**Mini push-pull actuator, 12 V**

**Who needs it and why**
- Builders of small machines, vents, hatches and camera rigs need a mini electric linear actuator.
- They want to wire it to a changeover switch and leave it alone.

**Performance**
- Stroke: 50.8 mm (2 in), within 1 mm
- Load: 42 N in either direction, 60 N for short peaks
- Speed: 13 mm/s unloaded; a full stroke at 42 N in 6 s or less
- Power off: holds 42 N
- Static load: 200 N along the stroke, either way
- Side load: 30 N at the front pin, fully extended, for short times
- Duty: 20 percent, -10 to +50 °C, indoors, some dust, no water

**Fit**
- Pins: 4 mm, parallel, front and rear
- Brackets: the rear fork takes an 8 mm tongue, the front fork a 6 mm one
- Some users hold the actuator in a 40 mm long clamp block for 12 mm square bar instead
- Pin distance, closed: 150 mm at most
- Body section: 20 x 26 mm at most
- Mass: 70 g at most

**Electrical**
- 12 V DC on two wires; reversed polarity reverses the motion
- 3.6 W at most
- Stops itself at both ends, with no outside switches
- The user can unplug and replace the lead

**Business**
- Volume: 20,000 a year
- Factory cost: 14 euros or less, assembled and tested
- We make small drives from moulded and turned parts
- Final assembly has hand tools and bench presses, and no soldering

**Design reasoning**

**What the brief asks of the mechanism**

The 42 N load sizes the motor. The 200 N static load must pass from pin to pin without reaching the gears. The side load sizes the guides and the root of the body: at full stroke the front pin is 110.8 mm ahead of the housing, so 30 N gives 3.3 N m there.

**1. Put everything on one line**

A motor beside the push rod would shorten the actuator. But a 12 mm square section, a 10 mm motor and three 1.5 mm walls already stack to 26.5 mm, over the 26 mm allowed, with no room yet for a board. In line, the body is 18 x 23 mm and the closed pin distance is 132 mm. The length is available, so I spend it.

**2. Let a screw do the holding**

A rack on an 8 mm pinion would turn at only 31 rpm at 13 mm/s. It would need a reduction of about 750 and a brake. A Tr 4 x 1 screw needs 30:1 and no brake part. Its lead angle is atan(1/(π x 3.5)) = 5.2°, which locks above a friction of about 0.09. A 2 mm lead would double the travel per turn but would not lock at that friction.

**3. Size the motor from the load**

- Screw torque at 42 N: 42 x 1/(2π)/0.46 = 14.5 mN m.
- Motor torque: 14.5/30/0.73 = 0.66 mN m, against 0.8 rated and 3.1 at stall.
- Unloaded speed: 25,000 x 0.94/60/30 x 1 mm = 13.1 mm/s. At 42 N it falls to about 10 mm/s.

A catalogue N30 gearmotor does this. A shorter N20 would save length that we don't need and run nearer its stall. Buying motor and gears as one unit serves the cost aim, since we then cut no gears.

**4. Keep thrust out of the gearbox**

The gearbox's small shaft bushes should see no thrust. A brass coupling passes through a 5 x 11 x 5 mm ball bearing and is held by a head in front and a rolled rim behind. The gearmotor's D-shaft slides in its bore. The housing's ribs trap the outer ring both ways.

Pushed, the screw's collar bears on the coupling. Pulled, a 1 mm spring pin carries the load: 200 N over two planes of 0.48 mm² is 208 MPa. The screw's free length of 54 mm buckles at about π² x 193,000 x 2.61/54² = 1,700 N.

**5. Make the tube do four jobs**

A round tube would need a separate key against rotation. A square aluminium extrusion stops the nut from turning, fits the 12 mm clamp, carries the nut on two rails and holds the limit strip in grooves beneath them. At 1.4 km a year, a die of our own is reasonable. At the collar, 3,324 N mm x 5.9/782 mm⁴ gives 25 MPa, with the rails left out.

**6. Guide the rod at two places**

The cap's bore and the nut's long rear flange guide the 9 mm rod. At full stroke they are 20.7 mm apart, with the pin 59.3 mm ahead of the cap. The nut therefore sees 30 x 59.3/20.7 = 86 N and the cap 116 N. The rod reaches about 39 MPa where it is tapped. The acetal barrel of the nut reaches about 37 MPa, against some 65 at yield at room temperature. The thread's notch and the heat at +50 °C are still to be worked out, and may call for a thicker barrel.

**7. Hold the tube in a closed ring**

Two half shells split on the centre line would be easy to mould, but the side load would pry them apart: 3.3 N m over some 14 mm is 240 N. So the housing is one piece with a 21 mm deep collar, and its front 6 mm closes all round the tube. A cover below lets the drive in.

The depth uses tube that a 40 mm clamp doesn't need. A 12 mm collar with a 4 mm ring would see 3.6 N m over some 8 mm, or 450 N, and its corners might reach 80 MPa, against about 100 at break. Here they see about 80 x 240/450 x 4/6 = 28 MPa, less than half of the 70 MPa or so that the plastic bears at +50 °C. The tube's press fit and the ring's weld line aren't in that sum yet.

Housing and cover are PA6-GF30. In zinc they would weigh about 83 g, more than the whole allowance. Two pegs on the cover hold the tube lengthwise, and each bears on the ring through its own rib.

**8. Sense the ends without moving wires**

Between the nut's underside and the limit strip there is only 1.6 mm, too little for ordinary microswitches. A gold-plated wiper on the nut runs along a printed strip instead. The strip is 0.2 mm thick because the rod passes 0.3 mm above it.

At each end the signal shorts the motor 0.2 mm early. Hard stops lie 1 mm beyond the stroke.

**9. Put the electronics under the motor**

A 0.8 mm board carries a rectifier and an H-bridge that follows the supply's polarity. It limits the current to 0.28 A, where the motor gives about 1.05 mN m and the rod stalls near 66 N. A soft pad between board and motor presses the gearmotor into its seats and carries heat to a temperature sensor on the board.

**How each piece is made**

- **Housing, cover, eye:** injection moulded in PA6-GF30, with 0.5° of draft on the walls of housing and cover. A slide forms the housing's pin hole, and a core pulled forwards forms its collar.
- **Nut, cap:** moulded in acetal, which slides well on aluminium and steel. The nut's inner thread is tapped.
- **Tube:** 6063-T6, extruded, sawn, milled to an 11.8 mm spigot at both ends, drilled and anodised.
- **Rod:** 6061-T6, turned and tapped alike at both ends, then anodised.
- **Lead screw:** stainless steel 304, headed and thread-rolled. At 20,000 a year this wastes less metal and time than turning, which serves the cost aim.
- **Coupling:** brass, turned, drilled and broached, since a D-shaped bore can't be drilled.
- **Wiper:** phosphor bronze, stamped and gold-plated.
- **Board, limit strip:** etched glass epoxy.
- **Bought:** gearmotor, bearing, spring pin, four 1.6 x 8 mm screws, pad, sockets and motor plug.

**Wiring**

The user's lead plugs into a keyed two-pole socket in the underside. Two motor wires lie in slack loops and end in a plug. The strip's tail pushes into its own socket. Nothing is soldered at final assembly, and no wire moves with the rod.

**Order of assembly**

1. Press the coupling into the bearing and roll its rim. Add the gearmotor and lay the drive into the housing.
2. Pass the screw through the collar into the coupling and pin it.
3. Lay in the board and plug in the motor.
4. Stake the wiper to the nut and screw on the rod.
5. Slide the strip and then the nut into the tube, and stake on the cap.
6. Press the tube into the collar while the motor draws the nut onto the greased screw.
7. Fit the cover and its four screws.
8. Screw in the eye with thread lock, turn its hole parallel to the rear one, then test.

For service, the cover gives access to the board and motor plug. The tube is pressed in and is not meant to come out.

**Check against the brief**

- **Stroke:** met by calculation. Braking starts 0.2 mm before each end and takes about 13.1 mm/s x 0.01 s = 0.13 mm, so travel is between 50.4 and 50.8 mm, with 49.8 to 51.8 allowed.
- **42 N:** met by calculation, at 0.66 of 0.8 mN m.
- **60 N peak:** to be tested. Stall is calculated near 66 N, and the spread of friction and current limit could use up that margin. The power target bars a higher limit, so the gears would have to lose less.
- **Speed:** the loaded stroke is met by calculation, at about 5.1 of 6 s. The unloaded speed is to be tested, since 13.1 mm/s leaves almost nothing for friction and motor spread. If it falls short, a rectifier with transistors instead of diodes can win back part of the board's 6 percent.
- **Holding 42 N:** to be tested. Grease may bring friction below 0.09, and then the motor's drag must help. At 0.08, 42 N would put about 0.015 mN m on the motor, against a drag of 0.17.
- **200 N static:** not met as drawn. With the tube clamped, the pegs see 200/(2 x 2.4 x 0.65) = 64 MPa in bearing. That is close to the plastic's 70 MPa at +50 °C, so they must be wider. The ball bearing is overloaded: at most half its static rating of about 280 N may act axially. One with a higher axial rating must replace it, and then be tested.
- **30 N side load:** to be tested. The collar's corners are calculated at about 28 MPa, and the eye may give 2 to 3 mm. It is a short-time load only. But a broken collar could drop a hatch, so the corners must stay below half the plastic's strength at +50 °C with press fit and weld line counted, or the ring must be thicker.
- **Duty and temperature:** to be tested. At 42 N the winding makes 0.19² x 16 = 0.58 W, or 0.12 W averaged over the duty.
- **Dust:** to be tested. A lapped cover joint and a close cap bore keep coarse dust out, but there are no seals.
- **Pins and forks:** met, with 4.1 mm holes in 8 and 6 mm tongues, once the eye is lined up at assembly.
- **Clamp:** met for size, with 44.4 mm of 12 mm square tube exposed. How hard the 1 mm walls may be clamped before the nut binds is to be tested.
- **Closed length:** met, 132 of 150 mm.
- **Section:** met, 18 x 23 mm within 20 x 26.
- **Mass:** met, estimated at 58 g of the 70 allowed.
- **Power:** 12 V x 0.28 A = 3.4 W. A limit of 0.3 A would draw the full 3.6 W, and any spread upwards would break the target. The limiter's tolerance is to be tested: with the board's own current, it may take up 7 percent.
- **Two wires, own end stops, replaceable lead:** the lead is met. The board's circuit is not drawn here, so it must be drawn before reversing and the end stops can be tested.
- **Hand tools and bench presses, no soldering:** met only if the presses get a heated staking tip and a tool that rolls the coupling's rim.
- **Cost:** not costed. The catalogue gearmotor, rolled screw, moulded threads and staked joints serve it, but quotes must show before release whether it keeps to 14 euros.

design.py (build123d, millimetres) builds the pieces and their assembly, and ends with product, the parts list, where each made piece names the folder of its shop programs. Its other words: bodies: what moves as one, the first standing still; joins: how the copies of a body hold; joints: a tree, each at 0 in the pose drawn; stops: copies that meet at the end of a range; couples: gears, screws, belts and cables; cables: drawn only; order: each copy with the way it comes from, and how far; show: about six seconds of the product at work; stands: false if it is held, hung or bolted down; mounted: what a wall, door or bench holds; yearly: how many are made in a year; spec: the ratings, loads, sizes and flows of such a product; drives: what moves each axis; tools: tool points with their payload; unit: two parts of one bought reducer or screw. Part 1 of 2:

FILE: design.py
import math

from build123d import *


# Places along the actuator (_X) count from the housing's rear face, heights (_Z) from the centre line.
STROKE = 50.8
LIMIT_MARGIN, OVERTRAVEL = 0.2, 1  # the motor is braked this far before each end, and the hard stops lie beyond
PIN_HOLE_D = 4.1  # takes an M4 screw or a 4 mm pin
EDGE_R = 1
LEAD_IN, SMALL_LEAD_IN, BREAK = 0.3, 0.15, 0.1  # chamfers on fits
DRAFT = 0.5  # on the moulded walls
SLOPE = math.tan(math.radians(DRAFT))

# Housing and cover
BODY_L, BODY_W, BODY_H = 67.5, 18, 23
BEVEL_W, BEVEL_H = 2, 5
LUG_L, LUG_W, LUG_H = 8.5, 8, 9
REAR_PIN_X = -4.5
SEAM_Z = BEVEL_H - BODY_H / 2  # a seam lets the drive in: it runs along the lower bevels and crosses them behind the collar
WALL, RIB, SADDLE_W, SADDLE_Y, NECK_W = 1.5, 1, 1.2, 4.1, 6.8
RING_X, SLOT_W, SLOT_R = 61.5, 8, 1.5  # the collar round the tube is a closed ring at the front; behind it a tongue of the cover fills a slot
REVEAL = 0.05  # a step at the seam hides the moulds' mismatch
FLOOR_Z = BODY_H / 2 - WALL
LIP_T, LIP_H, LIP_PLAY = 0.7, 1, 0.05  # lapped joint
SEAT_PLAY, FLOAT, SEAT_PRESS = 0.04, 0.1, 0.06  # round the bearing, beside motor and board, and on tube and gearbox
SCREW_D, SCREW_L, SCREW_HEAD_D, SCREW_HEAD_H, SCREW_HEAD_R = 1.6, 8, 3, 1.3, 0.6  # cover screws
SCREW_TIP_D, SCREW_TIP_L, RECESS_L, RECESS_W, RECESS_DEPTH = 0.3, 1.3, 1.7, 0.4, 0.6
SCREW_XS, SCREW_Y, SCREW_Z = (3, 43.9), 5, -8.2
SCREW_PLACES = [(x, y) for x in SCREW_XS for y in (-SCREW_Y, SCREW_Y)]
PILOT_D, PILOT_DEPTH, BOSS_D = 1.4, 11, 3.2
COUNTERBORE_D, CLEARANCE_D, COVER_BOSS_D = 3.2, 1.8, 5

# Tube and cap
TUBE, TUBE_R = 12, 0.4  # an extrusion's corner radius
TUBE_WALL, TUBE_SEAT, SPIGOT = 1, 21, 11.8  # both ends are milled to a spigot
TUBE_BORE = TUBE - 2 * TUBE_WALL
TUBE_X = BODY_L - TUBE_SEAT
RAIL_Y, RAIL_Z, GROOVE_Y, GROOVE_H, GROOVE_MOUTH = 2.85, -4, 3.4, 0.3, 0.5  # two rails carry the nut, and grooves under them hold the strip
CAP_X, CAP_L, CAP_W, CAP_FRONT_R = 112, 7, 14, 0.9
CAP_WALL, CAP_PLAY, GUIDE_PLAY, BORE_PLAY, LOBE_GAP, LOWER_LOBE_GAP = 1.5, 0.1, 0.15, 0.3, 4.2, 6.6
SKIRT_L = CAP_L - CAP_WALL
TUBE_L = CAP_X + SKIRT_L - TUBE_X
SPIGOT_LS = (TUBE_SEAT + REVEAL, SKIRT_L + REVEAL)
TUBE_HOLE_D, TUBE_HOLE_Y, PEG_D, PEG_H = 2.5, 1.8, 2.4, 0.9
PEG_X, PLUG_X = TUBE_X + 3, CAP_X + 2.5

# Nut, rod and eye
NUT_X = TUBE_X + OVERTRAVEL
NUT_L = CAP_X - STROKE - NUT_X  # it stops on the housing and on the cap
NUT_W, FOOT_Z = TUBE_BORE - BORE_PLAY, RAIL_Z + BORE_PLAY / 2
NUT_R, NUT_FLANGES, NUT_BARREL_D, DECK_Z, CHANNEL_W = 0.4, (5, 2), 6.8, -3.2, 5.6
NUT_THREAD_L, NUT_BORE_D, NUT_MOUTH_D, NUT_MOUTH_L = 12, 4.3, 5, 2
STAKE_D, STAKE_HEAD_D, STAKE_HEAD_H, STAKE_Y = 1, 2, 0.4, 1.2
ROD_D, ROD_X, EYE_X = 9, NUT_X + NUT_L, 122.5
ROD_L = EYE_X - ROD_X
ROD_BORE, ROD_MOUTH_D, ROD_MOUTH_L, ROD_TAP_L, ROD_DRILL_L = 6, 7.25, 4.5, 20.5, 23
STUD_D, STUD_PITCH, STUD_L, STUD_RUNOUT = 7, 0.75, 19, 4  # M7 x 0.75, moulded on nut and eye
NECK_D, NECK_L = ROD_MOUTH_D + 0.08, 3.3  # the nut's neck is tight in the rod and locks the thread
EYE_L, EYE_W, EYE_COLLAR, EYE_R = 8.5, 6, 1.8, 0.4
FRONT_PIN_X = 127.5
EYE_CORE_D, EYE_CORE_L = 4.6, 20  # the lead screw's tip enters it

# Lead screw Tr 4 x 1, right-handed with one start, rolled and greased for life; coupling and thrust bearing
LEAD_D, LEAD, BLANK_D = 4, 1, 3.4
LEAD_END_X, COLLAR_D, COLLAR_L, LEAD_RUNOUT, LEAD_TAIL_L = 111, 4.6, 0.8, 1.5, 4.3
BEARING_X, BEARING_BORE, BEARING_D, BEARING_W = 36.7, 5, 11, 5  # size 685
INNER_RING_D, OUTER_RING_BORE, SHOULDER_D, LEDGE, RING_ROOM = 6.9, 7.3, 8.6, 0.8, 0.5
HEAD_D, HEAD_L, RIM_D, RIM_BORE, RIM_H = 6.2, 4.5, 6, 4, 0.4  # coupling
KEY_D, KEY_FLAT, TAIL_PLAY = 3.1, 1.05, 0.05  # its D-shaped bore takes the gearmotor's shaft and the screw's tail
CROSS_PIN_D, CROSS_PIN_L, CROSS_PIN_WALL, CROSS_PIN_SLOT = 1, 6, 0.2, 0.1
BEARING_PRESS = 0.005
COUPLING_END_X = BEARING_X + BEARING_W + HEAD_L
CROSS_PIN_X = COUPLING_END_X - 2
LEAD_L = LEAD_END_X - COUPLING_END_X

# Gearmotor, size N30 with the 12 x 10 spur gearbox
MOTOR_RPM, GEAR_RATIO, MOTOR_SUPPLY = 25000, 30, 0.94  # the board passes this share of the 12 V
MOTOR_X, MOTOR_D, MOTOR_FLATS, MOTOR_L, MOTOR_TAIL_D, MOTOR_TAIL_L = 26.3, 12, 10, 20, 5, 1
MOTOR_SHAFT_D, MOTOR_SHAFT_L, MOTOR_PINION_D, MOTOR_PINION_L, RUNNING_PLAY = 1, 2.8, 2, 1.6, 0.04
ARMATURE_Z, ARMATURE_D, ARMATURE_L, COMMUTATOR_D, COMMUTATOR_L, AIR_GAP = -2.5, 7, 12, 2.5, 3, 0.2
TERMINAL_Y, TERMINAL_L, TERMINAL_W, TERMINAL_T = 4.5, 1.5, 1.4, 0.3
GEARBOX_L, PLATES, PLATE_R, POST_D, POST_GRID = 9, ((0, 1), (3, 0.5), (8, 1)), 0.5, 1.6, (9.6, 7.6)
LAY_PIN_D, LAY_PIN_AT, WHEEL_D, WHEEL_L, WHEEL_ZS, PINION_D = 1, (2.9, 2.2), 5, 0.6, (1.6, 4, 5.4), 1.8
BUSH_D, BUSH_L, OUTPUT_WHEEL_Z, OUTPUT_WHEEL_L = 4, 0.7, 6.5, 1.4
SHAFT_D, SHAFT_FLAT, SHAFT_L = 3, 1, 6
GEARBOX_END_X = MOTOR_X + GEARBOX_L
TERMINAL_X = MOTOR_X - MOTOR_L - TERMINAL_L / 2
CRADLE_X = 10.5
PAD_X, PAD_L, PAD_W, PAD_T = 12, 14, 6, 1

# Board, with its sockets
BOARD_X, BOARD_END_X, BOARD_WIDE_XS, BOARD_W, BOARD_T, BOARD_R = 1.6, 46.3, (8, 35), 14, 0.8, 0.5
BOARD_Z, TONGUE_W = SEAM_Z + BOARD_T, NECK_W - 2 * FLOAT
BOARD_KEY_X, BOARD_KEY_W, BOARD_KEY_DEPTH, BOARD_REST_XS = 17.5, 1.2, 1, (CRADLE_X, 21.5, GEARBOX_END_X - RIB)
SOCKET_X, SOCKET_PITCH, SOCKET_HOLE_D = 3.4, 1.5, 0.73  # JST ZH, two poles
SOCKET_L, SOCKET_W, SOCKET_H, SOCKET_OFFSET, SOCKET_PLAY = 3.5, 4.5, 4.5, 0.45, 0.2
SOCKET_WALL, SOCKET_FLOOR, SOCKET_KEY_W, SOCKET_PIN_D, SOCKET_PIN_L, SOCKET_TAIL_L = 0.5, 1.2, 1.2, 0.5, 6.5, 2.7
HEADER_X, HEADER_L, HEADER_W, HEADER_H, HEADER_WALL, HEADER_DEPTH = 10.3, 4.25, 4, 2.9, 0.5, 3  # JST SH for the motor, two poles
PLUG_L, PLUG_KEY, PLUG_GRIP, PLUG_PITCH = 5, 0.4, 0.02, 1  # the plug holds by friction
WIRE_D, WIRE_Y, WIRE_BEND, WIRE_LOOP = 0.6, 4.8, 2, 1.5  # 30 AWG
WIRE_Z, PLUG_END_X = SEAM_Z - HEADER_H / 2, HEADER_X + HEADER_L - HEADER_DEPTH + PLUG_L
FILM_SOCKET_X, FILM_SOCKET_L, FILM_SOCKET_W, FILM_SOCKET_H, FILM_SOCKET_FLOOR = 42.8, 3.4, 6.4, 1.8, 0.5  # FFC, 1 mm pitch
FILM_PITCH, FILM_POLES, FILM_TAIL_L, FILM_TAIL_W, FILM_TAIL_H = 1, 4, 0.6, 0.3, 0.15
FILM_YS = [(k - (FILM_POLES - 1) / 2) * FILM_PITCH for k in range(FILM_POLES)]

# Limit strip and wiper
STRIP_W, STRIP_T, STRIP_TAIL_L, STRIP_PLAY = 6.5, 0.2, 3.2, 0.1  # thin laminate, to pass under the rod
STRIP_X, STRIP_Z, STRIP_TAIL_W = FILM_SOCKET_X + FILM_SOCKET_FLOOR + STRIP_PLAY, -TUBE_BORE / 2, (FILM_POLES + 1) * FILM_PITCH
STRIP_L = CAP_X + SKIRT_L - STRIP_PLAY - STRIP_X  # it lies between the socket's floor and the cap
WIPER_X, WIPER_T, WIPER_W, WIPER_BASE, WIPER_HOLE_X, WIPER_HOLE_D = 1.2, 0.2, 5, 2.9, 1.2, 1.1
FINGER_W, FINGER_YS, FINGER_ROOT, FINGER_R, FINGER_RISE, FINGER_FALL, FINGER_TIP = 0.6, (-2.2, -1.2, 1.2, 2.2), 2.4, 0.6, 10, 35, 0.9
RISE_SIN, RISE_COS = math.sin(math.radians(FINGER_RISE)), math.cos(math.radians(FINGER_RISE))
FINGER_L = (DECK_Z - STRIP_Z - STRIP_T - WIPER_T - (2 * FINGER_R + WIPER_T) * (1 - RISE_COS)) / RISE_SIN
CONTACT_X = NUT_X + WIPER_X + WIPER_BASE + (2 * FINGER_R + WIPER_T) * RISE_SIN + FINGER_L * RISE_COS

AXIS_Z = BODY_H / 2
SEAM = Plane.XY.offset(SEAM_Z)
BELOW_SEAM = Plane((0, 0, SEAM_Z), x_dir=(1, 0, 0), z_dir=(0, 0, -1))
UNDERSIDE = Plane.XY.offset(-BODY_H / 2)
UP, DOWN = (Align.CENTER, Align.CENTER, Align.MIN), (Align.CENTER, Align.CENTER, Align.MAX)
AHEAD, AHEAD_UP = (Align.MIN, Align.CENTER, Align.CENTER), (Align.MIN, Align.CENTER, Align.MIN)


def mirrored(half):
    """A closed outline from its right half."""
    return [*half, *[(-y, z) for y, z in reversed(half) if y]]


def shell_section(wall=0):
    """The housing's section above the seam, or that of the room inside a wall."""
    side, top = BODY_W / 2 - wall, BODY_H / 2 - wall
    shoulder = -SEAM_Z - wall / 5
    with BuildSketch(Plane.YZ) as section:
        Polygon(*mirrored([(side, SEAM_Z), (side - SLOPE * (shoulder - SEAM_Z), shoulder), (side - (top - shoulder) * BEVEL_W / BEVEL_H, top)]), align=None)
    return section.sketch


def cover_section(wall=0):
    """The cover's section, or that of the room inside a wall."""
    side, depth = BODY_W / 2 - max(wall, REVEAL), BEVEL_H - wall
    with BuildSketch(Plane.YZ) as section:
        Polygon(*mirrored([(side - depth * BEVEL_W / BEVEL_H, SEAM_Z - depth), (side, SEAM_Z)]), align=None)
    return section.sketch


def plan(plane, x, length, width, radius=0, ys=(0,)):
    """Rectangles that start at x, on a level plane."""
    with BuildSketch(plane) as outline:
        with Locations(*[(x + length / 2, y) for y in ys]):
            RectangleRounded(length, width, radius) if radius else Rectangle(length, width)
    return outline.sketch


def notch(x, width, top, radius):
    """A notch across the housing's ribs, open to the seam, with a lead-in."""
    mouth = width / 2 + SLOPE * (top - SEAM_Z)
    with BuildSketch(Plane.YZ.offset(x)) as outline:
        Polygon(*mirrored([(mouth + LEAD_IN, SEAM_Z), (mouth, SEAM_Z + LEAD_IN), (width / 2, top)]), align=None)
        fillet(outline.vertices().group_by(Axis.Y)[-1], radius)
    return outline.sketch


def round_notch(x, diameter):
    """A notch that ends in a half circle about the centre line."""
    mouth = diameter / 2 - SLOPE * SEAM_Z
    with BuildSketch(Plane.YZ.offset(x)) as outline:
        with BuildLine():
            Polyline((-diameter / 2, 0), (-mouth, SEAM_Z + LEAD_IN), (-mouth - LEAD_IN, SEAM_Z), (mouth + LEAD_IN, SEAM_Z), (mouth, SEAM_Z + LEAD_IN), (diameter / 2, 0))
            CenterArc((0, 0), diameter / 2, 0, 180)
        make_face()
    return outline.sketch


def turned(*points):
    """The half section of a round piece, from (diameter, z) points."""
    with BuildSketch(Plane.XZ) as section:
        Polygon(*[(d / 2, z) for d, z in points], align=None)
    return section.sketch


def square(x, width):
    with BuildSketch(Plane.YZ.offset(x)) as outline:
        RectangleRounded(width, width, TUBE_R)
    return outline.sketch


def keyed(diameter, flat, z=0):
    """A round section with a flat on top."""
    with BuildSketch(Plane.XY.offset(z)) as section:
        Circle(diameter / 2)
        with Locations((0, flat)):
            Rectangle(diameter, diameter, align=(Align.CENTER, Align.MIN), mode=Mode.SUBTRACT)
    return section.sketch


def collar_slot(play=0):
    """The slot that cores out the collar behind its ring."""
    x = TUBE_X - SLOPE * (BODY_H + TUBE) / 2
    with BuildPart() as slot:
        with BuildSketch(UNDERSIDE) as outline:
            Polygon(*[(u, v) for v, u in mirrored([(SLOT_W / 2 - play, x), (SLOT_W / 2 - play, RING_X - play)])][::-1], align=None)
            fillet(outline.vertices().group_by(Axis.X)[-1], SLOT_R - play)
        extrude(amount=BODY_H, taper=DRAFT)
    return slot.part


def collar(play=0):
    """The room that the housing's collar takes out of the cover."""
    with BuildPart() as room:
        extrude(plan(UNDERSIDE, TUBE_X + FLOAT - play, 2 * TUBE_SEAT, 2 * BODY_W), BEVEL_H + 2 * LIP_H * bool(play), taper=-DRAFT)
        add(collar_slot(play), mode=Mode.SUBTRACT)
    return room.part


def tube_seat():
    """The collar's bore. It grips the tube's four corners, and is relieved between them."""
    with BuildPart() as seat:
        extrude(square(TUBE_X, SPIGOT - SEAT_PRESS), TUBE_SEAT)
        with BuildSketch(Plane.YZ.offset(TUBE_X)):
            Rectangle(SPIGOT + FLOAT, SLOT_W - RIB)
            Rectangle(SLOT_W - RIB, SPIGOT + FLOAT)
        extrude(amount=TUBE_SEAT, taper=-DRAFT)
        extrude(square(BODY_L - LEAD_IN, SPIGOT - SEAT_PRESS), RIB, taper=-45)
    return seat.part


def lip(play=0):
    """The plan of the lapped joint along both sides and the rear."""
    length, width = TUBE_X - RIB, BODY_W - 2 * WALL
    with BuildSketch(SEAM) as outline:
        add(plan(Plane.XY, WALL - LIP_T - play, length - WALL + LIP_T + 2 * play, width + 2 * (LIP_T + play)))
        fillet(outline.vertices().group_by(Axis.X)[0], LIP_T + play)
        add(plan(Plane.XY, WALL + play, length, width - 2 * play), mode=Mode.SUBTRACT)
    return outline.sketch


def underside():
    """The body's shape below the seam."""
    with BuildPart() as body:
        extrude(cover_section(), BODY_L, dir=(1, 0, 0))
        extrude(plan(BELOW_SEAM, REVEAL, BODY_L - 2 * REVEAL, 2 * BODY_W), BODY_H, taper=DRAFT, mode=Mode.INTERSECT)
        fillet([e for e in body.edges() if e.center().Z < SEAM_Z - BREAK], EDGE_R)
    return body.part


def make_housing():
    depth, room_l, room_w = FLOOR_Z - SEAM_Z, BODY_L - 2 * WALL, BODY_W - 2 * WALL
    bearing_end, front_plate_x = BEARING_X + BEARING_W, GEARBOX_END_X - RIB
    with BuildPart() as front:
        # One block holds the bearing's front rib, the front screws and the collar
        extrude(plan(SEAM, bearing_end - LEDGE, BODY_L, 2 * BODY_W), depth, taper=-DRAFT)
        extrude(plan(SEAM, bearing_end + RIB, TUBE_X - bearing_end - 2 * RIB, NECK_W - 2 * SLOPE * SEAM_Z), depth, taper=DRAFT, mode=Mode.SUBTRACT)
        add(collar_slot(), mode=Mode.SUBTRACT)
    with BuildPart() as room:
        extrude(shell_section(WALL), BODY_L, dir=(1, 0, 0))
        fillet([e for e in room.edges().filter_by(Axis.X) if e.center().Z > 0], WALL / 2)
        extrude(plan(SEAM, WALL, room_l, 2 * BODY_W), BODY_H, taper=DRAFT, mode=Mode.INTERSECT)
        # Ribs across for motor, gearbox and bearing, and two along the walls that key the board
        for x, thickness in ((CRADLE_X - RIB / 2, RIB), (MOTOR_X, RIB), (front_plate_x, BEARING_X + LEDGE - front_plate_x)):
            extrude(plan(SEAM, x, thickness, BODY_W), depth, taper=-DRAFT, mode=Mode.SUBTRACT)
        key_y = BOARD_W / 2 - BOARD_KEY_DEPTH + 2 * FLOAT + RIB
        extrude(plan(SEAM, BOARD_KEY_X - RIB / 2, RIB, 2 * RIB, ys=(-key_y, key_y)), depth, taper=-DRAFT, mode=Mode.SUBTRACT)
        add(front.part, mode=Mode.SUBTRACT)
        # Rear screw bosses, joined to the side walls, and two ledges that back the board behind its socket
        with BuildSketch(SEAM):
            with Locations(*[(SCREW_XS[0], side * (SCREW_Y + BOSS_D / 2)) for side in (-1, 1)]):
                SlotOverall(2 * BOSS_D, BOSS_D, rotation=90)
        extrude(amount=depth, taper=-DRAFT, mode=Mode.SUBTRACT)
        extrude(plan(Plane.XY.offset(BOARD_Z), 0, SOCKET_X, 2 * RIB, ys=(-NECK_W / 2, NECK_W / 2)), depth, taper=-DRAFT, mode=Mode.SUBTRACT)
    with BuildPart() as housing:
        extrude(shell_section(), BODY_L, dir=(1, 0, 0))
        extrude(plan(SEAM, 0, BODY_L, 2 * BODY_W), BODY_H, taper=DRAFT, mode=Mode.INTERSECT)
        extrude(plan(Plane.XY.offset(-LUG_H / 2), -LUG_L, LUG_L + WALL, LUG_W), LUG_H, taper=DRAFT)
        fillet([e for e in housing.edges() if e.center().Z > SEAM_Z + BREAK], EDGE_R)
        with Locations(Plane.XZ), Locations((REAR_PIN_X, 0)):
            Cylinder(PIN_HOLE_D / 2, 2 * LUG_W, mode=Mode.SUBTRACT)
        add(room.part, mode=Mode.SUBTRACT)
        # The collar reaches under the tube
        with BuildPart():
            add(underside())
            add(collar(), mode=Mode.INTERSECT)
        # Seats of the motor, and of the gearbox, which wedges between its ribs
        plates_x = MOTOR_X - RIB
        extrude(notch(CRADLE_X - RIB, MOTOR_D + 2 * FLOAT, MOTOR_FLATS / 2, MOTOR_D / 4), 2 * RIB, dir=(1, 0, 0), mode=Mode.SUBTRACT)
        extrude(plan(SEAM, CRADLE_X - RIB, 2 * RIB, room_w), BOARD_T, mode=Mode.SUBTRACT)
        with BuildPart(mode=Mode.SUBTRACT):
            extrude(notch(plates_x, MOTOR_D - SEAT_PRESS, MOTOR_FLATS / 2, PLATE_R), 2 * GEARBOX_L, dir=(1, 0, 0))
            with Locations((plates_x, 0, BOARD_Z)):
                Box(2 * GEARBOX_L, room_w, BOARD_T, align=(Align.MIN, Align.CENTER, Align.MAX))
            extrude(plan(SEAM, plates_x, GEARBOX_END_X + 2 * FLOAT - plates_x, BODY_W), depth, taper=DRAFT, mode=Mode.INTERSECT)
        # Seats of bearing and tube, and the way between them
        with BuildPart(mode=Mode.SUBTRACT):
            extrude(round_notch(GEARBOX_END_X, SHOULDER_D), 2 * BEARING_W, dir=(1, 0, 0))
            extrude(plan(SEAM, MOTOR_X, bearing_end + RING_ROOM - MOTOR_X, BODY_W), depth, taper=DRAFT, mode=Mode.INTERSECT)
        with BuildPart(mode=Mode.SUBTRACT):
            extrude(round_notch(BEARING_X - RIB, BEARING_D + SEAT_PLAY), BEARING_W + 2 * RIB, dir=(1, 0, 0))
            flare = SLOPE * (SHOULDER_D / 2 - SEAM_Z)
            extrude(plan(SEAM, BEARING_X - flare, BEARING_W + 2 * flare, BODY_W), depth, taper=DRAFT, mode=Mode.INTERSECT)
        extrude(round_notch(bearing_end, NECK_W), TUBE_X + RIB - bearing_end, dir=(1, 0, 0), mode=Mode.SUBTRACT)
        add(tube_seat(), mode=Mode.SUBTRACT)
        # Stop behind the motor
        stop_x = MOTOR_X - MOTOR_L - 2 * FLOAT - RIB
        extrude(plan(Plane.XY.offset(MOTOR_D / 4), stop_x, RIB, MOTOR_D / 2), FLOOR_Z - MOTOR_D / 4, taper=-DRAFT)
        # Groove for the cover's lip, and the screws' pilot holes
        extrude(lip(LIP_PLAY), LIP_H + 2 * LIP_PLAY, mode=Mode.SUBTRACT)
        with Locations(*[(x, y, SEAM_Z) for x, y in SCREW_PLACES]):
            Cone(PILOT_D / 2, PILOT_D / 2 - SLOPE * PILOT_DEPTH, PILOT_DEPTH, align=UP, mode=Mode.SUBTRACT)
            Cone(CLEARANCE_D / 2, CLEARANCE_D / 2 - LEAD_IN, LEAD_IN, align=UP, mode=Mode.SUBTRACT)
    return housing.part


def make_cover():
    room_l, floor = BODY_L - 2 * WALL, Plane.XY.offset(-FLOOR_Z)
    window_l, window_w = SOCKET_L + 2 * SOCKET_PLAY, SOCKET_W + 2 * SOCKET_PLAY
    window_x = SOCKET_X + SOCKET_OFFSET - window_l / 2
    with BuildPart() as room:
        extrude(cover_section(WALL), BODY_L, dir=(1, 0, 0))
        fillet(room.edges().filter_by(Axis.X).group_by(Axis.Z)[0], WALL / 2)
        extrude(plan(BELOW_SEAM, WALL, room_l, 2 * BODY_W), BODY_H, taper=DRAFT, mode=Mode.INTERSECT)
        # Screw bosses, a well that closes on the board all round the socket, and ribs that hold the board against the housing
        with BuildSketch(BELOW_SEAM):
            with Locations(*SCREW_PLACES):
                Circle(COVER_BOSS_D / 2)
        extrude(amount=BEVEL_H, taper=-DRAFT, mode=Mode.SUBTRACT)
        extrude(plan(BELOW_SEAM, 0, window_x + window_l + RIB, window_w + 2 * RIB, EDGE_R), BEVEL_H, taper=-DRAFT, mode=Mode.SUBTRACT)
        for x in BOARD_REST_XS:
            extrude(plan(BELOW_SEAM, x - RIB / 2, RIB, 2 * RIB, ys=(-BOARD_W / 2, BOARD_W / 2)), BEVEL_H, taper=-DRAFT, mode=Mode.SUBTRACT)
    with BuildPart() as saddle:
        extrude(plan(floor, BEARING_X + LEDGE + LEAD_IN, BEARING_W - 2 * (LEDGE + LEAD_IN), SADDLE_W, ys=(-SADDLE_Y, SADDLE_Y)), FLOOR_Z, taper=DRAFT)
        with Locations(Plane.YZ):
            Cylinder(BEARING_D / 2, BODY_L, align=UP, mode=Mode.SUBTRACT)
    with BuildPart() as cover:
        add(underside())
        add(room.part, mode=Mode.SUBTRACT)
        # Lip and the bearing's saddle
        extrude(lip(), LIP_H)
        chamfer(cover.faces().sort_by(Axis.Z)[-1].edges().filter_by(lambda e: e.length > BEVEL_H), SMALL_LEAD_IN)
        add(saddle.part)
        # A rib backs the strip's socket. Two pegs hold the tube lengthwise, and each bears on the collar's ring through a rib of its own
        extrude(plan(floor, FILM_SOCKET_X, PEG_X - FILM_SOCKET_X, WALL), FLOOR_Z + SEAM_Z, taper=DRAFT)
        extrude(plan(floor, PEG_X, RING_X - PEG_X, WALL, ys=(-TUBE_HOLE_Y, TUBE_HOLE_Y)), FLOOR_Z - TUBE / 2 - FLOAT, taper=DRAFT)
        with Locations((PEG_X, 0, -FLOOR_Z)), GridLocations(0, 2 * TUBE_HOLE_Y, 1, 2):
            Cone(PEG_D / 2 + SLOPE * BEVEL_H, PEG_D / 2, FLOOR_Z - TUBE / 2 + PEG_H, align=UP)
        chamfer([e for e in cover.edges(Select.LAST) if e.center().Z > PEG_H - TUBE / 2 - BREAK], SMALL_LEAD_IN)
        add(collar(LIP_PLAY), mode=Mode.SUBTRACT)
        # Sunk screw holes and the socket's window
        with Locations(*[(x, y, SCREW_Z) for x, y in SCREW_PLACES]):
            Cone(COUNTERBORE_D / 2 + SLOPE * BEVEL_H, COUNTERBORE_D / 2, BEVEL_H, align=DOWN, mode=Mode.SUBTRACT)
            Cylinder(CLEARANCE_D / 2, BEVEL_H, align=UP, mode=Mode.SUBTRACT)
        extrude(plan(BELOW_SEAM, window_x, window_l, window_w, LEAD_IN), BEVEL_H, taper=-DRAFT, mode=Mode.SUBTRACT)
    return cover.part


def tube_bore():
    """The outline of the tube's bore, with its rails and grooves."""
    half = TUBE_BORE / 2
    with BuildSketch() as bore:
        Polygon(*mirrored([(GROOVE_Y, -half), (GROOVE_Y, GROOVE_H - half), (RAIL_Y, GROOVE_MOUTH - half), (RAIL_Y, RAIL_Z), (half, RAIL_Z), (half, half)]), align=None)
        fillet([v for v in bore.vertices() if abs(v.X) > half - BREAK], TUBE_R)
    return bore.sketch


def make_tube():
    with BuildPart() as tube:
        extrude(square(0, SPIGOT), TUBE_L)
        chamfer(tube.edges().group_by(Axis.X)[0] + tube.edges().group_by(Axis.X)[-1], SMALL_LEAD_IN)
        extrude(square(SPIGOT_LS[0], TUBE), TUBE_L - sum(SPIGOT_LS))
        extrude(Plane.YZ * tube_bore(), TUBE_L, dir=(1, 0, 0), mode=Mode.SUBTRACT)
        # Holes in the underside for the cover's pegs and the cap's plugs
        with Locations((PEG_X - TUBE_X, 0, STRIP_Z + BREAK), (PLUG_X - TUBE_X, 0, STRIP_Z + BREAK)), GridLocations(0, 2 * TUBE_HOLE_Y, 1, 2):
            Cylinder(TUBE_HOLE_D / 2, TUBE, align=DOWN, mode=Mode.SUBTRACT)
    return tube.part


def make_cap(staked=True):
    mouth = SPIGOT + CAP_PLAY + 2 * SLOPE * SKIRT_L
    with BuildPart() as cap:
        with BuildSketch():
            RectangleRounded(CAP_W, CAP_W, EDGE_R)
        extrude(amount=CAP_L, taper=DRAFT)
        fillet(cap.edges().group_by(Axis.Z)[-1], CAP_FRONT_R)
        with BuildSketch():
            RectangleRounded(mouth, mouth, TUBE_R)
        extrude(amount=SKIRT_L, taper=DRAFT, mode=Mode.SUBTRACT)
        chamfer(cap.faces().sort_by(Axis.Z)[0].inner_wires()[0].edges(), LEAD_IN)
        # Four lobes reach into the tube's corners, guide the rod and stop the nut
        with BuildSketch(Plane.XY.offset(SKIRT_L)):
            for gap, low, high in ((LOBE_GAP, LOBE_GAP / 2, NUT_W / 2), (LOWER_LOBE_GAP, FOOT_Z, -LOBE_GAP / 4)):
                with Locations((0, (low + high) / 2)), GridLocations((gap + NUT_W) / 2, 0, 2, 1):
                    RectangleRounded((NUT_W - gap) / 2, high - low, TUBE_R)
        extrude(amount=OVERTRAVEL - SKIRT_L, taper=DRAFT)
        chamfer([e for e in cap.edges(Select.LAST) if e.center().Z < OVERTRAVEL + BREAK], SMALL_LEAD_IN)
        Cone((ROD_D + GUIDE_PLAY) / 2 + SLOPE * CAP_L, (ROD_D + GUIDE_PLAY) / 2, CAP_L, align=UP, mode=Mode.SUBTRACT)
        with Locations((0, 0, OVERTRAVEL)):
            Cone((ROD_D + GUIDE_PLAY) / 2 + LEAD_IN, (ROD_D + GUIDE_PLAY) / 2, 2 * LEAD_IN, align=UP, mode=Mode.SUBTRACT)
        # Two pads on the underside are heat-staked flush, which pushes two plugs into the tube's holes
        z, plug_l = PLUG_X - CAP_X, PEG_H
        if staked:
            with Locations(Plane.XZ.offset(TUBE / 2 - PEG_H)), Locations((0, z)), GridLocations(2 * TUBE_HOLE_Y, 0, 2, 1):
                Cylinder(TUBE_HOLE_D / 2, plug_l + LEAD_IN, align=UP)
        else:
            pad_l = z + TUBE_HOLE_D / 2
            with BuildSketch():
                with Locations((0, -CAP_W / 2)), GridLocations(2 * TUBE_HOLE_Y, 0, 2, 1):
                    Rectangle(TUBE_HOLE_D, 2 * plug_l * math.pi * TUBE_HOLE_D / 4 / pad_l)
            extrude(amount=pad_l, taper=DRAFT)
    return cap.part


def make_nut(staked=True):
    clear = NUT_L + STUD_L - NUT_THREAD_L
    with BuildPart() as nut:
        # Two guide flanges: their feet run on the tube's rails, and the long rear one takes the side load
        for x, length in zip((0, NUT_L - NUT_FLANGES[1]), NUT_FLANGES):
            extrude(plan(Plane.XY, x, length, NUT_W), NUT_W / 2, taper=DRAFT)
            extrude(plan(Plane.XY, x, length, NUT_W), FOOT_Z, taper=DRAFT)
        chamfer([e for e in nut.edges().filter_by(Axis.X) if abs(e.center().Z) > -FOOT_Z - BREAK], NUT_R)
        with Locations((0, 0, DECK_Z)):
            Box(NUT_L, CHANNEL_W, NUT_W, align=(Align.MIN, Align.CENTER, Align.MAX), mode=Mode.SUBTRACT)
        # Barrel with a flat deck for the wiper
        with BuildSketch(Plane.YZ.offset(LEAD_IN)):
            with BuildLine():
                side = NUT_BARREL_D / 2
                Polyline((-side, 0), (-side - SLOPE * DECK_Z, DECK_Z), (side + SLOPE * DECK_Z, DECK_Z), (side, 0))
                CenterArc((0, 0), side, 0, 180)
            make_face()
        extrude(amount=NUT_L - LEAD_IN)
        # Lead-in for the tube, which it enters rear end first
        with BuildSketch(Plane.YZ):
            with Locations((0, (NUT_W / 2 + FOOT_Z) / 2)):
                Rectangle(NUT_W - 2 * SMALL_LEAD_IN, NUT_W / 2 - FOOT_Z - 2 * SMALL_LEAD_IN)
        extrude(amount=NUT_L, taper=-30, mode=Mode.INTERSECT)
        # Neck and stud for the rod
        with Locations(Plane.YZ.offset(NUT_L - LEAD_IN)):
            Cylinder(NECK_D / 2, NECK_L, align=UP)
        with Locations(Plane.YZ.offset(NUT_L)):
            Cylinder(STUD_D / 2, STUD_L, align=UP)
            with Locations((0, 0, NECK_L)):
                Cone(NECK_D / 2, STUD_D / 2, LEAD_IN, align=DOWN)
        chamfer(nut.edges().group_by(Axis.X)[-1], STUD_PITCH / 2)
        # Thread at the rear, behind a mouth that clears the screw's collar and its thread's run-out; clear bore through the stud
        with Locations(Plane.YZ):
            Cylinder(LEAD_D / 2, NUT_THREAD_L, align=UP, mode=Mode.SUBTRACT)
            Cylinder(NUT_MOUTH_D / 2, NUT_MOUTH_L, align=UP, mode=Mode.SUBTRACT)
            with Locations((0, 0, NUT_MOUTH_L)):
                Cone(NUT_MOUTH_D / 2, LEAD_D / 2, (NUT_MOUTH_D - LEAD_D) / 2, align=UP, mode=Mode.SUBTRACT)
            with Locations((0, 0, NUT_THREAD_L)):
                Cone(NUT_BORE_D / 2, NUT_BORE_D / 2 + SLOPE * clear, clear, align=UP, mode=Mode.SUBTRACT)
        # Two studs are heat-staked over the wiper
        tail = STAKE_HEAD_H * (STAKE_HEAD_D / STAKE_D) ** 2
        with Locations(*[(WIPER_X + WIPER_HOLE_X, y, DECK_Z) for y in (-STAKE_Y, STAKE_Y)]):
            Cylinder(STAKE_D / 2, WIPER_T + (0 if staked else tail), align=DOWN)
            if staked:
                with Locations((0, 0, -WIPER_T)):
                    Cylinder(STAKE_HEAD_D / 2, STAKE_HEAD_H, align=DOWN)
    return nut.part


def make_rod():
    drill_d = STUD_D - STUD_PITCH
    with BuildPart() as rod:
        # Both ends are alike: chamfered, counterbored and tapped
        end = [(ROD_D, SMALL_LEAD_IN), (ROD_D - 2 * SMALL_LEAD_IN, 0), (ROD_MOUTH_D + 2 * SMALL_LEAD_IN, 0), (ROD_MOUTH_D, SMALL_LEAD_IN), (ROD_MOUTH_D, ROD_MOUTH_L),
               (STUD_D, ROD_MOUTH_L), (STUD_D, ROD_TAP_L), (drill_d, ROD_TAP_L), (drill_d, ROD_DRILL_L), (ROD_BORE, ROD_DRILL_L)]
        revolve(turned(*end, *[(d, ROD_L - z) for d, z in reversed(end)]))
    return rod.part


def make_eye():
    with BuildPart() as eye:
        Cylinder(ROD_D / 2, EYE_L, align=UP)
        with Locations(*[(side * (EYE_W + ROD_D) / 2, 0, EYE_COLLAR) for side in (-1, 1)]):
            Box(ROD_D, ROD_D, EYE_L, align=UP, mode=Mode.SUBTRACT)
        fillet([e for e in eye.edges() if e.center().Z > EYE_COLLAR + BREAK], EYE_R)
        with Locations(Plane.YZ), Locations((0, FRONT_PIN_X - EYE_X)):
            Cylinder(PIN_HOLE_D / 2, ROD_D, mode=Mode.SUBTRACT)
        # Cored stud
        Cylinder(STUD_D / 2, STUD_L, align=DOWN)
        chamfer(eye.edges().group_by(Axis.Z)[0], STUD_PITCH / 2)
        with Locations((0, 0, -STUD_L)):
            Cone(EYE_CORE_D / 2, EYE_CORE_D / 2 - 2 * SLOPE * EYE_CORE_L, EYE_CORE_L, align=UP, mode=Mode.SUBTRACT)
    return eye.part


def screw_section(thread_d):
    """The (diameter, z) points of the lead screw, from tail to tip."""
    tail, start = KEY_D - TAIL_PLAY, COLLAR_L + LEAD_RUNOUT
    return [(0, -LEAD_TAIL_L), (tail - 2 * LEAD_IN, -LEAD_TAIL_L), (tail, LEAD_IN - LEAD_TAIL_L), (tail, 0), (COLLAR_D, 0), (COLLAR_D, COLLAR_L), (BLANK_D, COLLAR_L),
            (BLANK_D, start), *[(thread_d, start)] * (thread_d > BLANK_D), (thread_d, LEAD_L - LEAD_IN), (thread_d - 2 * LEAD_IN, LEAD_L), (0, LEAD_L)]


def make_lead_screw():
    with BuildPart() as screw:
        revolve(turned(*screw_section(LEAD_D)))
        # The tail's flat drives, and lines the pin's hole up with the coupling's
        with Locations((0, KEY_FLAT - TAIL_PLAY / 2, 0)):
            Box(KEY_D, KEY_D, LEAD_TAIL_L, align=(Align.CENTER, Align.MIN, Align.MAX), mode=Mode.SUBTRACT)
        with Locations(Plane.XZ), Locations((0, CROSS_PIN_X - COUPLING_END_X)):
            Cylinder(CROSS_PIN_D / 2, LEAD_D, mode=Mode.SUBTRACT)
    return screw.part


def make_coupling(rolled=True):
    seat, end, mouth = BEARING_BORE + BEARING_PRESS, BEARING_W + HEAD_L, KEY_D + 2 * SMALL_LEAD_IN
    tail = RIM_H * (RIM_D ** 2 - RIM_BORE ** 2) / (seat ** 2 - RIM_BORE ** 2)
    # The rim is rolled over the bearing's inner ring
    rim = [(RIM_BORE, -RIM_H), (RIM_D, -RIM_H), (RIM_D, 0), (seat, 0)] if rolled else [(RIM_BORE, -tail), (seat, -tail)]
    with BuildPart() as coupling:
        revolve(turned((0, 0), (RIM_BORE, 0), *rim, (seat, BEARING_W), (HEAD_D, BEARING_W), (HEAD_D, end - LEAD_IN), (HEAD_D - 2 * LEAD_IN, end), (mouth, end), (0, end - mouth / 2)))
        extrude(keyed(KEY_D, KEY_FLAT), end, mode=Mode.SUBTRACT)
        with Locations(Plane.XZ), Locations((0, CROSS_PIN_X - BEARING_X)):
            Cylinder(CROSS_PIN_D / 2, 2 * HEAD_D, mode=Mode.SUBTRACT)
    return coupling.part


def make_wiper():
    with BuildPart() as wiper:
        with BuildSketch(Plane.XZ):
            with BuildLine():
                faces = []
                for z, first, second in ((0, FINGER_R + WIPER_T, FINGER_R), (WIPER_T, FINGER_R, FINGER_R + WIPER_T)):
                    base = Line((0, z), (WIPER_BASE, z))
                    root = JernArc(base @ 1, base % 1, first, FINGER_RISE)
                    leg = Line(root @ 1, root @ 1 + root % 1 * FINGER_L)
                    crown = JernArc(leg @ 1, leg % 1, second, -FINGER_RISE - FINGER_FALL)
                    tip = Line(crown @ 1, crown @ 1 + crown % 1 * FINGER_TIP)
                    faces.append((base @ 0, tip @ 1))
                for ends in zip(*faces):
                    Line(*ends)
            make_face()
        extrude(amount=WIPER_W / 2, both=True)
        with BuildSketch():
            Rectangle(FINGER_ROOT, WIPER_W, align=(Align.MIN, Align.CENTER))
            with Locations(*[(0, y) for y in FINGER_YS]):
                Rectangle(NUT_L, FINGER_W, align=(Align.MIN, Align.CENTER))
            with Locations((WIPER_HOLE_X, -STAKE_Y), (WIPER_HOLE_X, STAKE_Y)):
                Circle(WIPER_HOLE_D / 2, mode=Mode.SUBTRACT)
        extrude(amount=NUT_W, mode=Mode.INTERSECT)
    return wiper.part


def make_board():
    rear, front = (x - BOARD_X for x in BOARD_WIDE_XS)
    with BuildPart() as board:
        with BuildSketch() as outline:
            add(plan(Plane.XY, 0, BOARD_END_X - BOARD_X, TONGUE_W))
            add(plan(Plane.XY, rear, front - rear, BOARD_W))
            fillet(outline.vertices(), BOARD_R)
            with Locations((BOARD_KEY_X - BOARD_X, -BOARD_W / 2), (BOARD_KEY_X - BOARD_X, BOARD_W / 2)):
                RectangleRounded(BOARD_KEY_W, 2 * BOARD_KEY_DEPTH + 2 * BOARD_R, BOARD_R, mode=Mode.SUBTRACT)
        extrude(amount=BOARD_T)
        with Locations((SOCKET_X - BOARD_X, 0)), GridLocations(0, SOCKET_PITCH, 1, 2):
            Hole(SOCKET_HOLE_D / 2)
    return board.part


def make_limit_strip():
    shoulder = STRIP_TAIL_L + (STRIP_W - STRIP_TAIL_W) / 2
    half = [(STRIP_TAIL_W / 2 - LEAD_IN, 0), (STRIP_TAIL_W / 2, LEAD_IN), (STRIP_TAIL_W / 2, STRIP_TAIL_L), (STRIP_W / 2, shoulder), (STRIP_W / 2, STRIP_L)]
    with BuildPart() as strip:
        with BuildSketch():
            Polygon(*[(x, y) for y, x in reversed(mirrored(half))], align=None)
        extrude(amount=STRIP_T)
    return strip.part


def make_socket():
    with BuildPart() as socket:
        with Locations((SOCKET_OFFSET, 0, 0)):
            Box(SOCKET_L, SOCKET_W, SOCKET_H, align=UP)
        # The plug's pocket, with its keyway
        with Locations((SOCKET_OFFSET, 0, SOCKET_FLOOR)):
            Box(SOCKET_L - 2 * SOCKET_WALL, SOCKET_W - 2 * SOCKET_WALL, SOCKET_H, align=UP, mode=Mode.SUBTRACT)
            Box(SOCKET_L, SOCKET_KEY_W, SOCKET_H, align=(Align.MIN, Align.CENTER, Align.MIN), mode=Mode.SUBTRACT)
        with Locations((0, 0, -SOCKET_TAIL_L)), GridLocations(0, SOCKET_PITCH, 1, 2):
            Cylinder(SOCKET_PIN_D / 2, SOCKET_PIN_L, align=UP)
    return socket.part


def plug_section(x, grip=0):
    """The motor plug's section. A rib on top keys it."""
    width, height = HEADER_W - 2 * HEADER_WALL + grip, HEADER_H - 2 * HEADER_WALL + grip
    with BuildSketch(Plane.YZ.offset(x)) as section:
        with Locations((0, HEADER_H / 2)):
            Rectangle(width, height)
            Rectangle(PLUG_PITCH, height / 2 + PLUG_KEY / 2, align=(Align.CENTER, Align.MIN))
    return section.sketch


def make_motor_socket():
    with BuildPart() as socket:
        Box(HEADER_L, HEADER_W, HEADER_H, align=AHEAD_UP)
        extrude(plug_section(HEADER_L - HEADER_DEPTH), HEADER_DEPTH, mode=Mode.SUBTRACT)
    return socket.part


def make_motor_plug():
    with BuildPart() as plug:
        extrude(plug_section(0, PLUG_GRIP), PLUG_L)
        chamfer(plug.edges().group_by(Axis.X)[0], BREAK)
        # A flange to grip, and the mouths for the two wires
        with Locations((PLUG_L - 2 * HEADER_WALL, 0, HEADER_H / 2)):
            Box(2 * HEADER_WALL, HEADER_W, HEADER_H - BREAK, align=AHEAD)
        with Locations(Plane.YZ.offset(PLUG_L)), Locations((0, HEADER_H / 2)), GridLocations(PLUG_PITCH, 0, 2, 1):
            Cylinder((WIRE_D + BREAK) / 2, HEADER_DEPTH, align=DOWN, mode=Mode.SUBTRACT)
    return plug.part


def make_strip_socket():
    width, height = STRIP_TAIL_W + STRIP_PLAY, STRIP_T + RUNNING_PLAY
    with BuildPart() as socket:
        Box(FILM_SOCKET_L, FILM_SOCKET_W, FILM_SOCKET_H, align=AHEAD_UP)
        # The slot, with a funnel, and the solder tails
        for x, taper in ((FILM_SOCKET_FLOOR, 0), (FILM_SOCKET_L - 2 * LEAD_IN, -35)):
            with BuildSketch(Plane.YZ.offset(x)):
                with Locations((0, STRIP_Z + STRIP_T / 2 - BOARD_Z)):
                    Rectangle(width, height)
            extrude(amount=FILM_SOCKET_L - x, taper=taper, mode=Mode.SUBTRACT)
        with Locations(*[(-FILM_TAIL_L, y) for y in FILM_YS]):
            Box(FILM_TAIL_L, FILM_TAIL_W, FILM_TAIL_H, align=AHEAD_UP)
    return socket.part


def make_motor():
    with BuildPart() as motor:
        with BuildSketch():
            Circle(MOTOR_D / 2)
            Rectangle(MOTOR_D, MOTOR_FLATS, mode=Mode.INTERSECT)
        extrude(amount=-MOTOR_L)
        chamfer(motor.edges().group_by(Axis.Z)[-1], LEAD_IN)
        with Locations((0, 0, -MOTOR_L)):
            Cylinder(MOTOR_TAIL_D / 2, MOTOR_TAIL_L, align=DOWN)
            with GridLocations(2 * TERMINAL_Y, 0, 2, 1):
                Box(TERMINAL_T, TERMINAL_W, TERMINAL_L, align=DOWN)
        # Bearings and the room for the rotor
        with Locations((0, 0, -MOTOR_L - MOTOR_TAIL_L / 2 - FLOAT)):
            Cylinder((MOTOR_SHAFT_D + RUNNING_PLAY) / 2, 2 * MOTOR_L, align=UP, mode=Mode.SUBTRACT)
        with Locations((0, 0, ARMATURE_Z + FLOAT)):
            Cylinder(ARMATURE_D / 2 + AIR_GAP, ARMATURE_L + COMMUTATOR_L + 2 * FLOAT, align=DOWN, mode=Mode.SUBTRACT)
    return motor.part


def make_rotor():
    with BuildPart() as rotor:
        with Locations((0, 0, MOTOR_SHAFT_L)):
            Cylinder(MOTOR_SHAFT_D / 2, MOTOR_SHAFT_L + MOTOR_L + MOTOR_TAIL_L / 2, align=DOWN)
            Cylinder(MOTOR_PINION_D / 2, MOTOR_PINION_L, align=DOWN)
        with Locations((0, 0, ARMATURE_Z)):
            Cylinder(ARMATURE_D / 2, ARMATURE_L, align=DOWN)
            Cylinder(COMMUTATOR_D / 2, ARMATURE_L + COMMUTATOR_L, align=DOWN)
    return rotor.part


def make_gearbox():
    with BuildPart() as gearbox:
        for z, thickness in PLATES:
            with BuildSketch(Plane.XY.offset(z)):
                RectangleRounded(MOTOR_D, MOTOR_FLATS, PLATE_R)
            extrude(amount=thickness)
        with Locations(*[(side * POST_GRID[0] / 2, -side * POST_GRID[1] / 2) for side in (-1, 1)]):
            Cylinder(POST_D / 2, GEARBOX_L, align=UP)
        with Locations((0, 0, GEARBOX_L)):
            Cylinder(BUSH_D / 2, BUSH_L, align=UP)
        for side, zs in ((1, WHEEL_ZS[::2]), (-1, WHEEL_ZS[1::2])):
            with Locations((side * LAY_PIN_AT[0], side * LAY_PIN_AT[1])):
                Cylinder(LAY_PIN_D / 2, GEARBOX_L, align=UP)
                with Locations(*[(0, 0, z) for z in zs]):
                    Cylinder(WHEEL_D / 2, WHEEL_L, align=UP)
                    Cylinder(PINION_D / 2, 2 * WHEEL_L, align=UP)
        # Bearings and the room for pinion and output gear
        Cylinder((MOTOR_PINION_D + RUNNING_PLAY) / 2, GEARBOX_L, align=UP, mode=Mode.SUBTRACT)
        with Locations((0, 0, OUTPUT_WHEEL_Z)):
            Cylinder((SHAFT_D + RUNNING_PLAY) / 2, GEARBOX_L, align=UP, mode=Mode.SUBTRACT)
    return gearbox.part


def make_output_gear():
    with BuildPart() as gear:
        with Locations((0, 0, OUTPUT_WHEEL_Z)):
            Cylinder(WHEEL_D / 2, OUTPUT_WHEEL_L, align=UP)
            Cylinder(SHAFT_D / 2, GEARBOX_L + SHAFT_L - OUTPUT_WHEEL_Z, align=UP)
            Cylinder(MOTOR_PINION_D / 2, OUTPUT_WHEEL_Z - PLATES[1][0], align=DOWN)
        chamfer(gear.edges().sort_by(Axis.Z)[-1], LEAD_IN)
        with Locations((0, SHAFT_FLAT, GEARBOX_L + BUSH_L + LEAD_IN)):
            Box(SHAFT_D, SHAFT_D, SHAFT_L, align=(Align.CENTER, Align.MIN, Align.MIN), mode=Mode.SUBTRACT)
    return gear.part


def make_pad():
    with BuildPart() as pad:
        Box(PAD_L, PAD_W, PAD_T, align=AHEAD_UP)
    return pad.part


def make_ring(bore, outside):
    with BuildPart() as ring:
        Cylinder(outside / 2, BEARING_W, align=UP)
        Hole(bore / 2)
        chamfer(ring.edges().filter_by(GeomType.CIRCLE).filter_by(lambda e: round(2 * e.radius, 2) in (BEARING_BORE, BEARING_D)), SMALL_LEAD_IN)
    return ring.part


def make_cross_pin():
    with BuildPart() as pin:
        Cylinder(CROSS_PIN_D / 2, CROSS_PIN_L)
        chamfer(pin.edges().filter_by(GeomType.CIRCLE), BREAK)
        Hole(CROSS_PIN_D / 2 - CROSS_PIN_WALL)
        Box(CROSS_PIN_D, CROSS_PIN_SLOT, CROSS_PIN_L, align=(Align.MIN, Align.CENTER, Align.CENTER), mode=Mode.SUBTRACT)
    return pin.part


def cross_recess(z):
    with BuildSketch(Plane.XY.offset(z)) as recess:
        Rectangle(RECESS_L, RECESS_W)
        Rectangle(RECESS_W, RECESS_L)
    return recess.sketch


def make_cover_screw():
    with BuildPart() as screw:
        revolve(turned((0, -SCREW_L), (SCREW_TIP_D, -SCREW_L), (SCREW_D, SCREW_TIP_L - SCREW_L), (SCREW_D, 0), (SCREW_HEAD_D, 0), (SCREW_HEAD_D, SCREW_HEAD_H), (0, SCREW_HEAD_H)))
        fillet(screw.edges().filter_by(GeomType.CIRCLE).sort_by(Axis.Z)[-1], SCREW_HEAD_R)
        extrude(cross_recess(SCREW_HEAD_H), -RECESS_DEPTH, mode=Mode.SUBTRACT)
    return screw.part


def level(x, y=0, z=0, flipped=False):
    """A place for a piece that is drawn as it lies."""
    return Location((x, y, AXIS_Z + z), (180 * flipped, 0, 0))


def axial(x):
    """A place for a piece whose own z runs along the rod, and its own y upward."""
    return Plane.YZ.offset(x).location * Location((0, AXIS_Z, 0))

if __name__ == "__main__":
    cover_screw = make_cover_screw()
    assembly = Compound(children=[
        level(0) * make_housing(),  # Housing-1
        level(0) * make_cover(),  # Cover-1
        *[level(x, y, SCREW_Z, True) * cover_screw for x, y in SCREW_PLACES],  # Cover screw
        level(TUBE_X) * make_tube(),  # Tube-1
        axial(CAP_X) * make_cap(),  # Cap-1
        axial(ROD_X) * make_rod(),  # Rod-1
        axial(EYE_X) * make_eye(),  # Eye-1
        level(NUT_X) * make_nut(),  # Nut-1
        level(NUT_X + WIPER_X, 0, DECK_Z, True) * make_wiper(),  # Wiper-1
        axial(COUPLING_END_X) * make_lead_screw(),  # Lead screw-1
        axial(BEARING_X) * make_coupling(),  # Coupling-1
        level(CROSS_PIN_X) * make_cross_pin(),  # Cross pin-1
        axial(BEARING_X) * make_ring(BEARING_BORE, INNER_RING_D),  # Bearing inner ring-1
        axial(BEARING_X) * make_ring(OUTER_RING_BORE, BEARING_D),  # Bearing outer ring-1
        axial(MOTOR_X) * make_motor(),  # Motor-1
        axial(MOTOR_X) * make_rotor(),  # Motor rotor-1
        axial(MOTOR_X) * make_gearbox(),  # Gearbox-1
        axial(MOTOR_X) * make_output_gear(),  # Output gear-1
        level(PAD_X, 0, BOARD_Z) * make_pad(),  # Motor pad-1
        level(BOARD_X, 0, BOARD_Z, True) * make_board(),  # Board-1
        level(SOCKET_X, 0, SEAM_Z, True) * make_socket(),  # Socket-1
        level(HEADER_X, 0, SEAM_Z, True) * make_motor_socket(),  # Motor socket-1
        level(PLUG_END_X - PLUG_L, 0, SEAM_Z, True) * make_motor_plug(),  # Motor plug-1
        level(FILM_SOCKET_X, 0, BOARD_Z) * make_strip_socket(),  # Strip socket-1
        level(STRIP_X, 0, STRIP_Z) * make_limit_strip(),  # Limit strip-1
    ])


def at(x, y=0, z=0):
    return [x, y, AXIS_Z + z]


def made(folder, material, finish, **more):
    return {"folder": folder, "material": material, "finish": finish, **more}


def thread(male, diameter, pitch, start, end):
    return {"male": male, "d": diameter, "pitch": pitch, "from": start, "to": end}


def spindle(name, x):
    return {"name": name, "type": "hinge", "on": "frame", "moves": name, "at": at(x), "axis": FORWARD}


def put(copies, way, travel, **more):
    return {"put": copies, "from": way, "travel": travel, **more}


def motor_wire(side, colour):
    """From a terminal down past the board, along it, and back in a slack loop to the plug."""
    y, plug_y, loop_x = side * WIRE_Y, side * PLUG_PITCH / 2, PLUG_END_X + WIRE_LOOP
    return {"d": WIRE_D, "finish": colour + " plastic", "through": [
        ["frame", at(TERMINAL_X, side * TERMINAL_Y, -TERMINAL_W / 2), DOWNWARD], ["frame", at(BOARD_WIDE_XS[0] - WIRE_BEND, y, WIRE_Z + WIRE_BEND), DOWNWARD],
        ["frame", at(BOARD_WIDE_XS[0], y, WIRE_Z), FORWARD], ["frame", at(loop_x, y, WIRE_Z), FORWARD],
        ["frame", at(loop_x + (WIRE_Y - PLUG_PITCH / 2) / 2, (y + plug_y) / 2, WIRE_Z), [0, -side, 0]],
        ["frame", at(loop_x, plug_y, WIRE_Z), BACK], ["frame", at(PLUG_END_X, plug_y, WIRE_Z), BACK]]}


FORWARD, BACK, UPWARD, DOWNWARD, LEFT = [1, 0, 0], [-1, 0, 0], [0, 0, 1], [0, 0, -1], [0, 1, 0]
BLACK = "#3c3c3c plastic"
GEARMOTOR = ("gearmotor N30 with 30:1 metal spur gearbox and 3 x 6 D shaft, 12 V, motor 25000 rpm, 16 ohm, rated 0.8 mN m at 0.22 A, stall 3.1 mN m at 0.75 A, "
             "40 mA unloaded, output clockwise from its shaft end with plus on the red lead")
GEARMOTOR_PARTS = ["Motor-1", "Motor rotor-1", "Gearbox-1", "Output gear-1"]
COVER_SCREWS = [f"Cover screw-{n}" for n in (1, 2, 3, 4)]
SPEED = MOTOR_RPM * MOTOR_SUPPLY / 60 / GEAR_RATIO * LEAD

product = {
    "name": "Mini electric linear actuator, 50.8 mm stroke",
    "yearly": 20000,
    "pieces": {
        "Housing": made("housing", "PA6-GF30", BLACK),
        "Cover": made("cover", "PA6-GF30", BLACK),
        "Tube": made("tube", "aluminium 6063-T6", "aluminium"),
        "Cap": made("cap", "acetal (POM)", BLACK, set=True),
        "Rod": made("rod", "aluminium 6061-T6", "aluminium", threads=[thread(False, STUD_D, STUD_PITCH, [0, 0, ROD_MOUTH_L], [0, 0, ROD_TAP_L]), thread(False, STUD_D, STUD_PITCH, [0, 0, ROD_L - ROD_MOUTH_L], [0, 0, ROD_L - ROD_TAP_L])]),
        "Eye": made("eye", "PA6-GF30", BLACK, threads=[thread(True, STUD_D, STUD_PITCH, [0, 0, -STUD_RUNOUT], [0, 0, -STUD_L])]),
        "Nut": made("nut", "acetal (POM)", BLACK, set=True, threads=[thread(True, STUD_D, STUD_PITCH, [NUT_L + STUD_RUNOUT, 0, 0], [NUT_L + STUD_L, 0, 0]), thread(False, LEAD_D, LEAD, [NUT_MOUTH_L, 0, 0], [NUT_THREAD_L, 0, 0])]),
        "Wiper": made("wiper", "phosphor bronze", "gold", flexible=True),
        "Lead screw": made("lead_screw", "stainless steel 304", "stainless steel", threads=[thread(True, LEAD_D, LEAD, [0, 0, COLLAR_L + LEAD_RUNOUT], [0, 0, LEAD_L])]),
        "Coupling": made("coupling", "brass C260", "brass", set=True),
        "Board": made("board", "FR4", "green plastic"),
        "Limit strip": made("limit_strip", "FR4", "green plastic"),
        "Motor": {"bought": GEARMOTOR, "finish": "zinc steel", "material": "steel", "grams": 5.1},
        "Motor rotor": {"bought": GEARMOTOR, "finish": "copper", "material": "steel", "grams": 2},
        "Gearbox": {"bought": GEARMOTOR, "finish": "brass", "material": "brass", "grams": 3.2},
        "Output gear": {"bought": GEARMOTOR, "finish": "steel", "material": "steel", "grams": 0.7},
        "Motor pad": {"bought": "thermal gap pad, soft silicone foam, 14 x 6 x 1, tacky", "finish": "grey rubber", "material": "foam", "grams": 0.15},
        "Bearing inner ring": {"bought": "BEARING 685"},
        "Bearing outer ring": {"bought": "BEARING 685"},
        "Cross pin": {"bought": "spring pin ISO 8752 1 x 6", "finish": "blackened steel", "material": "spring steel", "grams": 0.03},
        "Cover screw": {"bought": "TAPPING 1.6x8"},
        "Socket": {"bought": "keyed socket JST B2B-ZR, 2 poles, 50 V 1 A", "finish": "white plastic", "material": "PA6", "grams": 0.08},
        "Motor socket": {"bought": "keyed socket JST SM02B-SRSS-TB, 2 poles, 50 V 1 A", "finish": "white plastic", "material": "PA6", "grams": 0.06},
        "Motor plug": {"bought": "keyed plug JST SHR-02V-S, 2 poles, 50 V 1 A, red lead on pole 1", "finish": "white plastic", "material": "PA6", "grams": 0.04},
        "Strip socket": {"bought": "push-in FFC socket, 4 poles at 1 mm, gilt top contacts, for 0.2 mm film", "finish": "white plastic", "material": "PA6", "grams": 0.06},
    },
    "bodies": {
        "frame": ["Housing-1"],
        "rod": ["Rod-1", "Nut-1", "Wiper-1", "Eye-1"],
        "screw": ["Lead screw-1", "Coupling-1", "Cross pin-1", "Bearing inner ring-1", "Output gear-1"],
        "rotor": ["Motor rotor-1"],
    },
    "joins": [
        ["Tube-1", "Housing-1", "press"],
        ["Cap-1", "Tube-1", "stake"],
        ["Eye-1", "Rod-1", "glue"],  # the M7 thread carries the load, and thread lock only keeps the pin holes parallel
        ["Nut-1", "Rod-1", "press"],  # the M7 thread carries the load, and the tight neck only locks it
        ["Wiper-1", "Nut-1", "stake"],
        *[[socket, "Board-1", "solder"] for socket in ("Socket-1", "Motor socket-1", "Strip socket-1")],
        ["Motor plug-1", "Motor socket-1", "press"],
        ["Motor pad-1", "Board-1", "glue"],
        ["Coupling-1", "Bearing inner ring-1", "press"],
        ["Coupling-1", "Bearing inner ring-1", "stake"],
        ["Cross pin-1", "Coupling-1", "press"],
        ["Cross pin-1", "Lead screw-1", "press"],
    ],
    "joints": [
        # The range runs from hard stop to hard stop; the end limits keep the working stroke inside it
        {"name": "stroke", "type": "slide", "on": "frame", "moves": "rod", "at": at(CAP_X), "axis": FORWARD, "range": [-OVERTRAVEL, STROKE + OVERTRAVEL]},
        spindle("screw", BEARING_X + BEARING_W / 2),
        spindle("rotor", MOTOR_X),
    ],
    "stops": [
        {"joint": "stroke", "at": -OVERTRAVEL, "between": ["Nut-1", "Housing-1"]},
        {"joint": "stroke", "at": STROKE + OVERTRAVEL, "between": ["Nut-1", "Cap-1"]},
    ],
    "couples": [
        {"follows": "screw", "drive": "stroke", "ratio": -360 / LEAD, "between": ["Lead screw-1", "Nut-1"]},
        {"follows": "rotor", "drive": "screw", "ratio": GEAR_RATIO, "between": ["Motor rotor-1", "Output gear-1"], "unit": True},
    ],
